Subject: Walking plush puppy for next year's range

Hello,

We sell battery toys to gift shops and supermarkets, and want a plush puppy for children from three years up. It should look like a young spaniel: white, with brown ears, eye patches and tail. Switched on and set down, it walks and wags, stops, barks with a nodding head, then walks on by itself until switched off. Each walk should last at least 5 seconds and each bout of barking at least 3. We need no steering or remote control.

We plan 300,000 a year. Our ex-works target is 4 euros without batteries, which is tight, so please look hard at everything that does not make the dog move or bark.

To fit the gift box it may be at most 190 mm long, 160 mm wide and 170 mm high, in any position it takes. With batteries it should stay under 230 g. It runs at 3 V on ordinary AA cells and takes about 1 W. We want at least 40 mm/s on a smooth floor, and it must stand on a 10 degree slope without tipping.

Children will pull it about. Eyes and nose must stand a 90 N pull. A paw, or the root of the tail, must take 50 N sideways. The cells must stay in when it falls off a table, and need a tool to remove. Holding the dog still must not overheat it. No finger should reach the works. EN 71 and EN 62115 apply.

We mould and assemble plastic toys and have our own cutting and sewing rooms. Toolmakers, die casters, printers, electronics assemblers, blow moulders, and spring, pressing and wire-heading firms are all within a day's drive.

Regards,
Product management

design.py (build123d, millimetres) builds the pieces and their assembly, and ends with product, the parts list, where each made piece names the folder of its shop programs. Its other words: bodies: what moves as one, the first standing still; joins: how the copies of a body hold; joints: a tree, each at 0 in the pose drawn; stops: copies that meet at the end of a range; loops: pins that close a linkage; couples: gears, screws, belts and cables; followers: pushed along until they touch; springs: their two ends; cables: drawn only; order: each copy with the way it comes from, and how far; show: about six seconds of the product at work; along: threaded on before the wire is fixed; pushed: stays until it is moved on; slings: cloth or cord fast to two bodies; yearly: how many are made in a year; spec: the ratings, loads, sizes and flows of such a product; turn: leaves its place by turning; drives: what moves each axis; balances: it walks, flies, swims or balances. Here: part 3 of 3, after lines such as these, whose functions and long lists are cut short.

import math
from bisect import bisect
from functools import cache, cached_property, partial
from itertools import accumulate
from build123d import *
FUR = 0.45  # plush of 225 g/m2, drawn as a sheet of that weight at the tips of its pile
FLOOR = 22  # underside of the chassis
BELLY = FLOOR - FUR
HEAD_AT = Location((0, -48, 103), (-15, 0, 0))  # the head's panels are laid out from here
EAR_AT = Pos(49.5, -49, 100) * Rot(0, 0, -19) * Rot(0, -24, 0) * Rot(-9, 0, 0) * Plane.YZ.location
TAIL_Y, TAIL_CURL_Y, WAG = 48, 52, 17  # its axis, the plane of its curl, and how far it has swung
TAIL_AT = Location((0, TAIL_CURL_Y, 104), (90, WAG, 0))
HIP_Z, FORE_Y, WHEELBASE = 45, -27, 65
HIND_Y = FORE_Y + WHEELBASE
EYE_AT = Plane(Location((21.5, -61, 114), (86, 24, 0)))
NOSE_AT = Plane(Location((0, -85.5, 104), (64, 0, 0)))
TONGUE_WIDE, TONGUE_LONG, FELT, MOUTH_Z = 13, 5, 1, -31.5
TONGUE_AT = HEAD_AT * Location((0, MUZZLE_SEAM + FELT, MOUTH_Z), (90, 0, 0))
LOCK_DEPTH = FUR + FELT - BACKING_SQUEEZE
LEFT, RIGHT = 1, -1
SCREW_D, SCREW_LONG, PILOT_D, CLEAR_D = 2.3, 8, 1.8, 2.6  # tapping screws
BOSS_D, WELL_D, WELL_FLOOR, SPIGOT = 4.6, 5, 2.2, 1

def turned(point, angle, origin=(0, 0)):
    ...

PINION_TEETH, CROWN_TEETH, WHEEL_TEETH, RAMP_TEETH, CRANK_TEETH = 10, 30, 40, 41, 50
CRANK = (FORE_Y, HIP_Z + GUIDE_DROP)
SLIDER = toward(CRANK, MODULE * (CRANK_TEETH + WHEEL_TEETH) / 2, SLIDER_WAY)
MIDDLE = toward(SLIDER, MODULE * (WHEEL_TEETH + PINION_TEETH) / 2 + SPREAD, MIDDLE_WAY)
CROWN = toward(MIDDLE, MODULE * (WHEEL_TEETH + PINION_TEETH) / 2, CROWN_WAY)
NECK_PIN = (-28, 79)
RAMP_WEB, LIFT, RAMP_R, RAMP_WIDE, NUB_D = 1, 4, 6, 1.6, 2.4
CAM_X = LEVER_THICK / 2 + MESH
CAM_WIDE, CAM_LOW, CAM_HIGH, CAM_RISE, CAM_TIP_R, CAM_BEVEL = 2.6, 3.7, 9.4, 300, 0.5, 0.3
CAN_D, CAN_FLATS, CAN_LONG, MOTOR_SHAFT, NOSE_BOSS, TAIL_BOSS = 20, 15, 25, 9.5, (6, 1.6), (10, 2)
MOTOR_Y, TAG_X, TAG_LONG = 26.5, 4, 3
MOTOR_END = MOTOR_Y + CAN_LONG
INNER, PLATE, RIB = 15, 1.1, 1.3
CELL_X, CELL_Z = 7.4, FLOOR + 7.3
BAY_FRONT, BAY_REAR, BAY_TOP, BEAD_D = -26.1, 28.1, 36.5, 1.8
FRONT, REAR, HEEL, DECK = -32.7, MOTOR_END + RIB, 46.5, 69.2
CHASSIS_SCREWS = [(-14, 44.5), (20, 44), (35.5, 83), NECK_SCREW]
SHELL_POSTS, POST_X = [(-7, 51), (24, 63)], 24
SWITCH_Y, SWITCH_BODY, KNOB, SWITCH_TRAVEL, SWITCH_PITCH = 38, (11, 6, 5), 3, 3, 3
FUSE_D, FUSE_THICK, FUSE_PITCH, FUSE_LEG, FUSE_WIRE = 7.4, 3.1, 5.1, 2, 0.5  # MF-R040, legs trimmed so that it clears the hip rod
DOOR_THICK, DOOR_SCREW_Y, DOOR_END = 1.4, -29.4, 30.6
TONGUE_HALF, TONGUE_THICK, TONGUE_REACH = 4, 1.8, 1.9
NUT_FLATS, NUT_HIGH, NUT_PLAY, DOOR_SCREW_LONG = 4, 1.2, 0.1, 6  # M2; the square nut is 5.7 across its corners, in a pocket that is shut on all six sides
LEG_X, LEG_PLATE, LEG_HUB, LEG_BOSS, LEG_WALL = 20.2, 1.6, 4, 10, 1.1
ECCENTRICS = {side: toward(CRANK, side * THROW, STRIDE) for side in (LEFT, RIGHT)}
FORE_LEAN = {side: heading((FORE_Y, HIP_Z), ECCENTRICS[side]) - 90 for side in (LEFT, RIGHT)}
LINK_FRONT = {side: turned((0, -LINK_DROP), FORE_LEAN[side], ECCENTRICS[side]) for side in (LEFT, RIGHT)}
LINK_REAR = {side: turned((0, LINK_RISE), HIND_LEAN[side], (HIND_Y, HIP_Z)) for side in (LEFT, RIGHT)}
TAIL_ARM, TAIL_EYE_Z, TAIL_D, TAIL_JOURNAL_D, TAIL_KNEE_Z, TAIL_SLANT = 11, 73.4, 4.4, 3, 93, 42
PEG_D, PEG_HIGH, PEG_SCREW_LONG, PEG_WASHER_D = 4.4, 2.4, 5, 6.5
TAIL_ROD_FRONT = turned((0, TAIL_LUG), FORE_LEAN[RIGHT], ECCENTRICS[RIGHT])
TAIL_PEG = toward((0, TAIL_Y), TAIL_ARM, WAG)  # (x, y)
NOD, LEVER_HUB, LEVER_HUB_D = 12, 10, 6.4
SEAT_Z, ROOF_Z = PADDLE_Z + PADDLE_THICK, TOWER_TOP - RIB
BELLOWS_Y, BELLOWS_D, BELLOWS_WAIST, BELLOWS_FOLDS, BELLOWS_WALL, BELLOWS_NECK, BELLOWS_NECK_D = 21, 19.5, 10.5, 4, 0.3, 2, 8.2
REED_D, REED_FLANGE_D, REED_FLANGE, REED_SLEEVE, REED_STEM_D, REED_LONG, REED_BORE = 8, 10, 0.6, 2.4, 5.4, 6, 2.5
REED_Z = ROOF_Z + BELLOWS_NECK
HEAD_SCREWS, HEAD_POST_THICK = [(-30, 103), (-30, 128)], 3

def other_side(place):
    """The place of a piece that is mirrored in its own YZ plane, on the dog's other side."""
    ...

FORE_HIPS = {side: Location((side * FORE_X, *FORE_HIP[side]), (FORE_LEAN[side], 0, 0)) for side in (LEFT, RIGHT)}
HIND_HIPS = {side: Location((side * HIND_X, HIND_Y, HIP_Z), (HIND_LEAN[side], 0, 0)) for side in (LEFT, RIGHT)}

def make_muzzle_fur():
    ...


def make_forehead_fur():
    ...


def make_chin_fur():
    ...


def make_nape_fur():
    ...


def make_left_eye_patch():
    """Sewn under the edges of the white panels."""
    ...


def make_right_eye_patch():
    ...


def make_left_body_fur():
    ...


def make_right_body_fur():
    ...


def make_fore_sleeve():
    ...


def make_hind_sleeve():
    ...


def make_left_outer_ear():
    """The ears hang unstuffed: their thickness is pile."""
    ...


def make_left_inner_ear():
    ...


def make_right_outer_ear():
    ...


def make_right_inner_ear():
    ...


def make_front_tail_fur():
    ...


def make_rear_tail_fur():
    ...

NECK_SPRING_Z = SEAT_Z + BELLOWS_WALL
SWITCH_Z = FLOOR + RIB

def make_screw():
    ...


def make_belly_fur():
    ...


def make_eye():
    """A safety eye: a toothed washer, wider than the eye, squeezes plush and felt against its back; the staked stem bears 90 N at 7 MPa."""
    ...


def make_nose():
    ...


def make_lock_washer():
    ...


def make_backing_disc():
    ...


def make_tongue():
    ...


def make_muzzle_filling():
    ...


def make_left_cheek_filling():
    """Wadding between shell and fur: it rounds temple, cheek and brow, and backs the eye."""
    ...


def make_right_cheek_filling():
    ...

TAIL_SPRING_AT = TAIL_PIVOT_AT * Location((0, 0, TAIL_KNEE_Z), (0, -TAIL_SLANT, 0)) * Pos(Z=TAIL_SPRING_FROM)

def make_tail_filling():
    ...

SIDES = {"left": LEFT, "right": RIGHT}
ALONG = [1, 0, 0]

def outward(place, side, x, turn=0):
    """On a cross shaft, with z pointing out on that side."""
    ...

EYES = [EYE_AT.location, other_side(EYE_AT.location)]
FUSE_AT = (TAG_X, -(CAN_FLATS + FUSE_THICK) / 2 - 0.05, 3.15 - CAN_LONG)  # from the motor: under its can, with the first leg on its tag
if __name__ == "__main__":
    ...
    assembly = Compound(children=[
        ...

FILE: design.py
        *[outward(place, side, POST_X + WELL_FLOOR) * make_screw() for side in (LEFT, RIGHT) for place in SHELL_POSTS],  # Shell screw
        *[outward(place, LEFT, HEAD_POST_THICK / 2 + WELL_FLOOR) * make_screw() for place in HEAD_SCREWS],  # Head screw
        Pos(Z=BELLY) * make_belly_fur(),  # Belly fur-1
        Pos() * make_left_body_fur(),  # Left body fur-1
        Pos() * make_right_body_fur(),  # Right body fur-1
        *[place * make_fore_sleeve() for place in FORE_HIPS.values()],  # Fore sleeve
        *[place * make_hind_sleeve() for place in HIND_HIPS.values()],  # Hind sleeve
        HEAD_AT * make_muzzle_fur(),  # Muzzle fur-1
        HEAD_AT * make_forehead_fur(),  # Forehead fur-1
        HEAD_AT * make_chin_fur(),  # Chin fur-1
        HEAD_AT * make_nape_fur(),  # Nape fur-1
        HEAD_AT * make_left_eye_patch(),  # Left eye patch-1
        HEAD_AT * make_right_eye_patch(),  # Right eye patch-1
        HEAD_AT * make_muzzle_filling(),  # Muzzle filling-1
        HEAD_AT * make_left_cheek_filling(),  # Left cheek filling-1
        HEAD_AT * make_right_cheek_filling(),  # Right cheek filling-1
        EAR_AT * make_left_outer_ear(),  # Left outer ear-1
        EAR_AT * make_left_inner_ear(),  # Left inner ear-1
        other_side(EAR_AT) * make_right_outer_ear(),  # Right outer ear-1
        other_side(EAR_AT) * make_right_inner_ear(),  # Right inner ear-1
        *[place * make_eye() for place in EYES],  # Eye
        NOSE_AT.location * make_nose(),  # Nose-1
        *[place * Pos(Z=-FUR - FELT) * make_backing_disc() for place in (*EYES, NOSE_AT.location)],  # Backing disc
        *[place * Pos(Z=-LOCK_DEPTH) * make_lock_washer() for place in (*EYES, NOSE_AT.location)],  # Lock washer
        TONGUE_AT * make_tongue(),  # Tongue-1
        TAIL_AT * make_front_tail_fur(),  # Front tail fur-1
        TAIL_AT * make_rear_tail_fur(),  # Rear tail fur-1
        TAIL_AT * make_tail_filling(),  # Tail filling-1
    ])


def made(material, finish, *names, **more):
    return {name: {"folder": name.lower().replace(" ", "_"), "material": material, "finish": finish, **more} for name in names}


def one(*names):
    return [name if name[-1].isdigit() else name + "-1" for name in names]


def copies(name, count):
    return [f"{name}-{k + 1}" for k in range(count)]


def joined(how, *pairs):
    return [[*one(*two), how] for two in pairs]


def hinge(name, on, moves, place, x=0, **more):
    return {"name": name, "type": "hinge", "on": on, "moves": moves, "at": [x, *place], "axis": ALONG, **more}


def put(way, travel, *names, **more):
    return {"put": [name if name[0] == "@" else one(name)[0] for name in names], "from": list(way), "travel": travel, **more}


def group(name, first, *steps):
    return {"group": name, "steps": [{"put": one(*first)}, *steps]}


def stemmed(way, name, number):
    """An eye or the nose goes through its panel, and gets its disc and washer."""
    return [put(way, 10, name), put(-way, 15, f"Backing disc-{number}"), put(-way, 15, f"Lock washer-{number}")]


def lead(finish, *points):
    return {"d": 0.9, "finish": finish, "through": [["chassis", list(point), list(way)] for point, way in points]}


FROM_LEFT, FROM_RIGHT, FROM_ABOVE, FROM_BELOW, FROM_FRONT, FROM_BEHIND = (1, 0, 0), (-1, 0, 0), (0, 0, 1), (0, 0, -1), (0, -1, 0), (0, 1, 0)
HEAD_FUR = ["Muzzle fur", "Forehead fur", "Chin fur", "Nape fur"]
BROWN_FUR = ["Left eye patch", "Right eye patch", "Left outer ear", "Left inner ear", "Right outer ear", "Right inner ear"]
FLANKS, TAIL_FUR = ["Left body fur", "Right body fur"], ["Front tail fur", "Rear tail fur"]
TAPPING_SCREW = {"bought": "TAPPING 2.3x8"}
MOTOR = {"bought": "MOTOR 130, brushed, 3 V 1 W, 1.4 ohm winding, knurled shaft", "finish": "zinc steel", "material": "mild steel S235"}
SWITCH = {"bought": "slide switch SPDT 11 x 6 x 5, 2 A 24 V", "material": "ABS"}
FILLING = {"bought": "polyester fibre filling, 7 denier wadding", "finish": "white felt", "material": "felt"}
TAG_Y, TAG_Z, PIN_Z = MOTOR_END - 3, CROWN[1] - CAN_FLATS / 2 - TAG_LONG, SWITCH_Z + SWITCH_BODY[2] + 3
JAW_Y, JAW_Z = BAY_REAR + 3.3, BAY_TOP - 4.4
LEAD_LOOP = [((12.5, 38, 38), FROM_BEHIND), ((7, 45, 38), FROM_RIGHT), ((0, 44.5, 37.5), FROM_RIGHT), ((-3, 44.5, 34.5), FROM_BELOW), ((0, 44.5, 31.5), FROM_LEFT), ((3, 44.5, 31.5), FROM_LEFT), ((6.3, 41.2, 31.5), FROM_FRONT)]
CLIP_LIFT = 7  # over the dividers

product = {
    "name": "Plush walking puppy",
    "yearly": 300000,
    "balances": True,
    "pieces": {
        **made("ABS", "ivory plastic", "Left chassis", "Right chassis", "Left foreleg", "Right foreleg", "Left hind leg", "Right hind leg"),
        **made("ABS", "white plastic", "Battery door"),
        **made("PP", "white plastic", "Left body shell", "Right body shell", "Left head shell", "Right head shell"),
        **made("acetal (POM)", "white plastic", "Motor pinion", "Crown gear", "Middle gear", "Ramp gear", "Sliding gear", "Crank gear", "Eccentric", "Neck lever", "Tail pivot"),
        **made("cold-heading steel C10C", "steel", "Gear shaft", "Crankshaft"),
        **made("cold-heading steel C10C", "steel", "Leg rod", "Hip rod", set=True),
        **made("spring steel", "steel", "Side link", "Tail rod", "Shift spring", "Neck spring"),
        **made("spring steel", "steel", "Tail spring", flexible=True),
        **made("spring steel", "nickel", "Plus contact", "Minus contact", "Bridge contact", flexible=True),
        **made("LDPE", "white plastic", "Bellows", flexible=True),
        **made("ABS", "glossy black plastic", "Eye", "Nose", set=True),
        **made("PA6", "white plastic", "Lock washer", "Bark cam"),
        **made("felt", "white felt", "Backing disc"),
        **made("felt", "#d8232f felt", "Tongue"),
        **made("fabric", "white fabric", "Left body fur", "Right body fur", "Belly fur", "Fore sleeve", "Hind sleeve", *HEAD_FUR),
        **made("fabric", "#7a4526 fabric", "Front tail fur", "Rear tail fur", *BROWN_FUR),
        "Motor can": {**MOTOR, "grams": 14.4},
        "Motor rotor": {**MOTOR, "grams": 0.6},
        "Capacitor": {"bought": "ceramic disc capacitor 100 nF 50 V", "finish": "orange plastic", "material": "ceramic", "grams": 0.1},
        "Fuse": {"bought": "resettable fuse MF-R040, holds 0.4 A, trips at 0.8 A", "finish": "yellow plastic", "material": "epoxy", "grams": 0.25},
        "Switch body": {**SWITCH, "finish": "nickel", "grams": 0.5},
        "Switch knob": {**SWITCH, "finish": "black plastic", "grams": 0.1},
        "Cell": {"bought": "CELL AA alkaline 1.5 V", "finish": "dark grey paint", "material": "steel", "grams": 23},
        "Reed": {"bought": "squeaker reed 8 mm", "finish": "white plastic", "material": "PS", "grams": 0.2},
        "Chassis screw": TAPPING_SCREW,
        "Shell screw": TAPPING_SCREW,
        "Head screw": TAPPING_SCREW,
        "Tail screw": {"bought": "washer-head tapping screw PWB 2.3x5", "finish": "zinc steel", "material": "steel", "grams": 0.4, "threads": [{"male": True, "d": SCREW_D, "pitch": -1, "from": [0, 0, 0], "to": [0, 0, -PEG_SCREW_LONG]}]},
        "Door screw": {"bought": "ISO7045 M2x6"},
        "Door nut": {"bought": "square nut DIN 562 M2", "finish": "zinc steel", "material": "steel", "grams": 0.12, "threads": [{"male": False, "d": 2, "pitch": 0.4, "from": [0, 0, 0], "to": [0, 0, NUT_HIGH]}]},
        "Leg washer": {"bought": "ISO7089 M2.5"},
        "Hip washer": {"bought": "ISO7089 M3"},
        "Captive washer": {"bought": "retaining washer for M2, nylon", "finish": "white plastic", "material": "PA6", "grams": 0.01},
        "Muzzle filling": {**FILLING, "grams": 1},
        "Left cheek filling": {**FILLING, "grams": 1.2},
        "Right cheek filling": {**FILLING, "grams": 1.2},
        "Tail filling": {**FILLING, "grams": 1.5},
    },
    "bodies": {
        "chassis": one("Right chassis", "Left chassis"),
        "rotor": one("Motor rotor", "Motor pinion"),
        "crown gear": one("Crown gear"),
        "middle gear": one("Middle gear"),
        "ramp gear": one("Ramp gear"),
        "axle": ["Gear shaft-3"],
        "sliding gear": one("Sliding gear", "Bark cam"),
        "crank": one("Crankshaft", "Crank gear", *copies("Eccentric", 2)),
        "left foreleg": one("Left foreleg", "Fore sleeve-1"),
        "right foreleg": one("Right foreleg", "Fore sleeve-2"),
        "left hind leg": one("Left hind leg", "Hind sleeve-1"),
        "right hind leg": one("Right hind leg", "Hind sleeve-2"),
        "left link": ["Side link-1"],
        "right link": ["Side link-2"],
        "tail rod": one("Tail rod"),
        "tail": one("Tail pivot", "Tail screw", "Tail spring", "Tail filling", "Front tail fur", "Rear tail fur"),
        "head": one("Neck lever", "Left head shell", "Right head shell", "Muzzle filling", "Left cheek filling", "Right cheek filling", "Nose", "Tongue", *HEAD_FUR, *BROWN_FUR, *copies("Head screw", 2), *copies("Eye", 2), *copies("Backing disc", 3), *copies("Lock washer", 3)),
        "knob": one("Switch knob"),
    },

    "joins": [
        *joined("press", ("Motor pinion", "Motor rotor"), ("Crank gear", "Crankshaft"), ("Eccentric-1", "Crankshaft"), ("Eccentric-2", "Crankshaft"), ("Bark cam", "Sliding gear")),
        *joined("press", ("Tail spring", "Tail pivot"), ("Reed", "Bellows"), ("Captive washer", "Door screw")),
        *joined("stake", ("Leg rod", "Leg washer"), ("Hip rod", "Hip washer")),
        *joined("stake", ("Eye-1", "Lock washer-1"), ("Eye-2", "Lock washer-2"), ("Nose", "Lock washer-3")),
        *joined("glue", ("Tail filling", "Tail spring")),  # a dab of hot melt, for the wag only
        *joined("snap", ("Plus contact", "Left chassis"), ("Minus contact", "Right chassis"), ("Bridge contact", "Right chassis")),
        *joined("solder", ("Capacitor", "Motor can"), ("Fuse", "Motor can")),
        *joined("glue", ("Belly fur", "Left chassis"), ("Belly fur", "Right chassis")),
        *joined("glue", ("Fore sleeve-1", "Left foreleg"), ("Fore sleeve-2", "Right foreleg"), ("Hind sleeve-1", "Left hind leg"), ("Hind sleeve-2", "Right hind leg")),
        *joined("sew", ("Left body fur", "Right body fur"), ("Left body fur", "Belly fur"), ("Right body fur", "Belly fur"), ("Front tail fur", "Rear tail fur")),
        *joined("sew", *[(white, patch) for white in HEAD_FUR for patch in BROWN_FUR[:2]], ("Forehead fur", "Muzzle fur"), ("Forehead fur", "Nape fur"), ("Tongue", "Muzzle fur"), ("Tongue", "Chin fur")),
        *joined("sew", ("Left outer ear", "Left inner ear"), ("Right outer ear", "Right inner ear"), ("Left inner ear", "Left eye patch"), ("Right inner ear", "Right eye patch")),
        # These close the coat into one skin: round the neck, round each leg and round the tail's root.
        *joined("sew", *[(name, flank) for name in ("Chin fur", "Nape fur", *TAIL_FUR) for flank in FLANKS], *zip(BROWN_FUR[:2], FLANKS)),
        *joined("sew", *[(f"{limb} sleeve-{k + 1}", to) for limb in ("Fore", "Hind") for k, flank in enumerate(FLANKS) for to in (flank, "Belly fur")]),
    ],
    # Slack: the nape's fold gives the nod's 6 mm; sleeves and the tail's root stand free of their cores, and take the 5 mm of stride and wag.
    "slings": [
        *[[name, "head", "chassis"] for name in one("Chin fur", "Nape fur", *BROWN_FUR[:2])],
        *[[name, "tail", "chassis"] for name in one(*TAIL_FUR)],
        *[[f"{limb} sleeve-{k + 1}", f"{name} {leg}", "chassis"] for limb, leg in (("Fore", "foreleg"), ("Hind", "hind leg")) for k, name in enumerate(SIDES)],
    ],
    "joints": [
        # Hips and hooks swing about 10 degrees each way and the tail 22, as the crank leads them.
        hinge("walk", "chassis", "crank", CRANK),
        hinge("slider", "chassis", "axle", SLIDER),
        {"name": "shift", "type": "slide", "on": "axle", "moves": "sliding gear", "at": [0, *SLIDER], "axis": ALONG, "range": [-LIFT, 0]},
        hinge("ramp", "chassis", "ramp gear", SLIDER),
        hinge("middle", "chassis", "middle gear", MIDDLE),
        hinge("crown", "chassis", "crown gear", CROWN),
        {"name": "motor", "type": "hinge", "on": "chassis", "moves": "rotor", "at": [0, MOTOR_Y, CROWN[1]], "axis": [0, 1, 0]},
        *[hinge(f"{name} hip", "chassis", f"{name} hind leg", (HIND_Y, HIP_Z), side * LEG_X) for name, side in SIDES.items()],
        *[hinge(f"{name} rear hook", f"{name} hind leg", f"{name} link", LINK_REAR[side], side * LEG_X) for name, side in SIDES.items()],
        *[hinge(f"{name} front hook", f"{name} link", f"{name} foreleg", LINK_FRONT[side], side * LEG_X) for name, side in SIDES.items()],
        {"name": "tail hook", "type": "turn-slide", "on": "right foreleg", "moves": "tail rod", "at": [-LEG_X, *TAIL_ROD_FRONT], "axis": ALONG, "range": [-0.4, 0.6]},
        {"name": "wag", "type": "hinge", "on": "chassis", "moves": "tail", "at": [0, TAIL_Y, DECK], "axis": [0, 0, 1]},
        hinge("nod", "chassis", "head", NECK_PIN, range=[0, NOD + 1]),
        {"name": "switch", "type": "slide", "on": "chassis", "moves": "knob", "at": [0, SWITCH_Y, SWITCH_Z], "axis": ALONG, "range": [-SWITCH_TRAVEL, 0]},
    ],
    # The one motor, rated at the middle gear, 12:1, where the train branches; the crank gets 0.023 N m at 133 rpm.
    "drives": [{"joint": "middle", "by": one("Motor can", "Motor rotor"), "rated": 0.006, "peak": 0.02, "speed": 4000}],
    "loops": [
        *[{"type": "slot", "between": [f"{name} foreleg", "chassis"], "at": [side * LEG_X, FORE_Y, HIP_Z], "axis": ALONG, "along": [0, *turned((0, 1), FORE_LEAN[side])]} for name, side in SIDES.items()],
        *[{"between": [f"{name} foreleg", "crank"], "at": [side * LEG_X, *ECCENTRICS[side]], "axis": ALONG} for name, side in SIDES.items()],
        {"type": "ball", "between": ["tail rod", "tail"], "at": [*TAIL_PEG, TAIL_EYE_Z], "axis": [0, 0, 1]},
    ],
    "couples": [
        {"follows": "slider", "drive": "middle", "ratio": -PINION_TEETH / WHEEL_TEETH, "between": one("Sliding gear", "Middle gear")},
        {"follows": "ramp", "drive": "middle", "ratio": -PINION_TEETH / RAMP_TEETH, "between": one("Ramp gear", "Middle gear")},
        {"follows": "crown", "drive": "middle", "ratio": -WHEEL_TEETH / PINION_TEETH, "between": one("Crown gear", "Middle gear")},
        {"follows": "motor", "drive": "crown", "ratio": CROWN_TEETH / PINION_TEETH, "between": one("Motor pinion", "Crown gear")},
    ],
    "followers": [
        {"joint": "shift", "between": one("Sliding gear", "Ramp gear"), "toward": -1},
        {"joint": "walk", "between": one("Crank gear", "Sliding gear"), "pushed": True},  # 40:50, and only while they mesh
        {"joint": "nod", "between": one("Neck lever", "Bark cam"), "toward": -1},
    ],
    "stops": [{"joint": "nod", "at": end, "between": one("Neck lever", "Left chassis")} for end in (0, NOD + 1)],
    "springs": [
        {"copy": "Shift spring-1", "from": ["sliding gear", [CAM_X + CAM_WIDE, *SLIDER]], "to": ["chassis", [INNER, *SLIDER]]},
        {"copy": "Neck spring-1", "from": ["head", [0, BELLOWS_Y, NECK_SPRING_Z]], "to": ["chassis", [0, BELLOWS_Y, REED_Z - REED_SLEEVE]]},
        {"copy": "Bellows-1", "from": ["head", [0, BELLOWS_Y, SEAT_Z]], "to": ["chassis", [0, BELLOWS_Y, ROOF_Z]]},  # squeezed end to end, it springs open again
    ],
    # One rail: two AA cells in series through the bridge contact, 3 V, 0.3 A running.
    # Stalled, with fuse (0.55 to 0.86 ohm) and cells (0.3 to 0.45): 1.3 A on new cells and 0.88 A at 2.4 V, so the fuse trips; under its 0.8 A the motor takes 0.9 W at most.
    # Plus contact - red lead - slide switch - red lead - fuse - motor - black lead - minus contact; 28 AWG. The capacitor lies across the motor.
    # There is no driver, sensor or brake; the switch is the stop. No lead crosses a joint. Red goes through the fuse to the motor's marked tag.
    # All leads are soldered in the open: the first is 55 long, reaches the left half as it lies beside the right, and folds into a loop.
    "cables": [
        lead("red plastic", ((CELL_X, JAW_Y, JAW_Z), (0.6, 1, 0.6)), *LEAD_LOOP, ((SWITCH_PITCH, SWITCH_Y, PIN_Z), FROM_RIGHT)),
        lead("red plastic", ((0, SWITCH_Y, PIN_Z), FROM_ABOVE), ((TAG_X + FUSE_PITCH, TAG_Y - 0.5, CROWN[1] + FUSE_AT[1]), FROM_ABOVE)),
        lead("black plastic", ((-CELL_X, JAW_Y, JAW_Z), (0, 1, 0.3)), ((-TAG_X, TAG_Y, TAG_Z), FROM_ABOVE)),
    ],
    "order": [
        {"put": one("Right chassis")},
        group("motor", ("Motor can", "Motor rotor"), put(FROM_FRONT, 12, "Motor pinion"), put(FROM_FRONT, 6, "Capacitor"), put(FROM_FRONT, 6, "Fuse")),
        group("crank", ("Crankshaft",), put(FROM_LEFT, 32, "Crank gear")),
        group("switch", ("Switch body", "Switch knob")),
        group("sounder", ("Bellows",), put(FROM_ABOVE, 25, "Neck spring"), put(FROM_ABOVE, 10, "Reed")),
        put(FROM_LEFT, 40, *copies("Gear shaft", 4)),
        put(FROM_LEFT, 40, "Middle gear"),
        put(FROM_LEFT, 40, "Crown gear"),
        put(FROM_LEFT, 40, "Ramp gear"),
        put(FROM_LEFT, 40, "Sliding gear"),
        put(FROM_LEFT, 40, "Neck lever"),
        put(FROM_LEFT, 40, "Bark cam"),
        put(FROM_LEFT, 60, "@crank"),
        put(FROM_LEFT, 40, "@motor"),
        put(FROM_LEFT, 30, "Shift spring"),
        put(FROM_LEFT, 30, "@sounder"),
        put(FROM_LEFT, 30, "Tail pivot"),
        put(FROM_LEFT, 30, "@switch"),
        put(FROM_LEFT, 30, "Door nut"),
        {"put": one("Minus contact", "Bridge contact"), "path": [[0, 0, CLIP_LIFT], [30, 0, 0]]},
        group("lid", ("Left chassis",), {"put": one("Plus contact"), "path": [[0, 0, CLIP_LIFT], [-30, 0, 0]]}),
        put(FROM_LEFT, 40, "@lid"),
        put(FROM_LEFT, 30, *copies("Chassis screw", len(CHASSIS_SCREWS))),
        put(FROM_ABOVE, 40, "Tail rod"),
        put(FROM_ABOVE, 10, "Tail screw"),
        # One hand holds the link, while the other sets each leg on its hook and pins it.
        group("left hind leg", ("Left hind leg",), put(FROM_RIGHT, 10, "Side link-1")),
        put(FROM_LEFT, 20, "@left hind leg"),
        put(FROM_LEFT, 70, "Hip rod"),
        put(FROM_LEFT, 20, "Left foreleg"),
        put(FROM_LEFT, 70, "Leg rod"),
        put(FROM_LEFT, 10, "Eccentric-1"),
        group("right hind leg", ("Right hind leg",), put(FROM_LEFT, 10, "Side link-2")),
        put(FROM_RIGHT, 20, "@right hind leg"),
        put(FROM_RIGHT, 10, "Hip washer"),
        put(FROM_RIGHT, 20, "Right foreleg"),
        put(FROM_RIGHT, 10, "Eccentric-2", "Leg washer"),
        put(FROM_LEFT, 50, "Left body shell"),
        put(FROM_RIGHT, 50, "Right body shell"),
        put(FROM_LEFT, 30, "Shell screw-1", "Shell screw-2"),
        put(FROM_RIGHT, 30, "Shell screw-3", "Shell screw-4"),
        put(FROM_BELOW, 40, "Belly fur"),
        put(FROM_BELOW, 40, *copies("Fore sleeve", 2), *copies("Hind sleeve", 2)),
        put(FROM_RIGHT, 60, "Right body fur"),
        put(FROM_LEFT, 60, "Left body fur"),
        put(FROM_RIGHT, 40, "Right head shell"),
        put(FROM_LEFT, 40, "Left head shell"),
        put(FROM_LEFT, 40, *copies("Head screw", 2)),
        *[group(f"{name} face", (f"{name.title()} eye patch",), *stemmed(Plane(eye).z_dir, f"Eye-{k + 1}", k + 1), {"put": one(f"{name.title()} cheek filling"), "path": [list(Plane(eye).z_dir * -7), [-50 * side, 0, 0]]}) for k, ((name, side), eye) in enumerate(zip(SIDES.items(), EYES))],
        group("muzzle", ("Muzzle fur",), *stemmed(NOSE_AT.z_dir, "Nose", 3), put(-NOSE_AT.z_dir, 40, "Muzzle filling")),
        put(FROM_LEFT, 40, "@left face"),
        put(FROM_RIGHT, 40, "@right face"),
        put(FROM_ABOVE, 40, "Forehead fur"),
        put(FROM_BEHIND, 30, "Nape fur"),
        put(FROM_FRONT, 50, "Chin fur"),
        put(FROM_FRONT, 20, "Tongue"),
        put(FROM_FRONT, 30, "@muzzle"),
        *[group(f"{name} ear", (f"{name.title()} inner ear",), put((side, 0, 0.4), 20, f"{name.title()} outer ear")) for name, side in SIDES.items()],
        *[put((side, 0, 0.4), 30, f"@{name} ear") for name, side in SIDES.items()],
        put(Plane(TAIL_SPRING_AT).z_dir, 20, "Tail spring"),
        put(Plane(TAIL_SPRING_AT).z_dir, 40, "Tail filling"),
        put(Plane(TAIL_AT).z_dir, 15, "Front tail fur"),
        put(-Plane(TAIL_AT).z_dir, 15, "Rear tail fur"),
        put(FROM_BELOW, 40, *copies("Cell", 2)),
        group("door", ("Battery door",), put(FROM_ABOVE, 10, "Captive washer")),
        {"put": ["@door"], "turn": {"at": [0, DOOR_END, FLOOR], "axis": ALONG, "angle": 4}, "path": [[0, -TONGUE_REACH, 0], [0, 0, -30]]},
        put(FROM_BELOW, 20, "Door screw"),
    ],
    "show": [{"move": {"middle": -24000}, "seconds": 6, "steady": True}, {"move": {"switch": -SWITCH_TRAVEL}, "seconds": 0.3}],
    "spec": {"size": [170, 130, 150], "grams": 175, "volts": 3, "watts": 1, "loads": [{"on": name, "newtons": 90, "way": list(seat.z_dir)} for name, seat in (("Eye-1", EYE_AT), ("Nose-1", NOSE_AT))]},
}
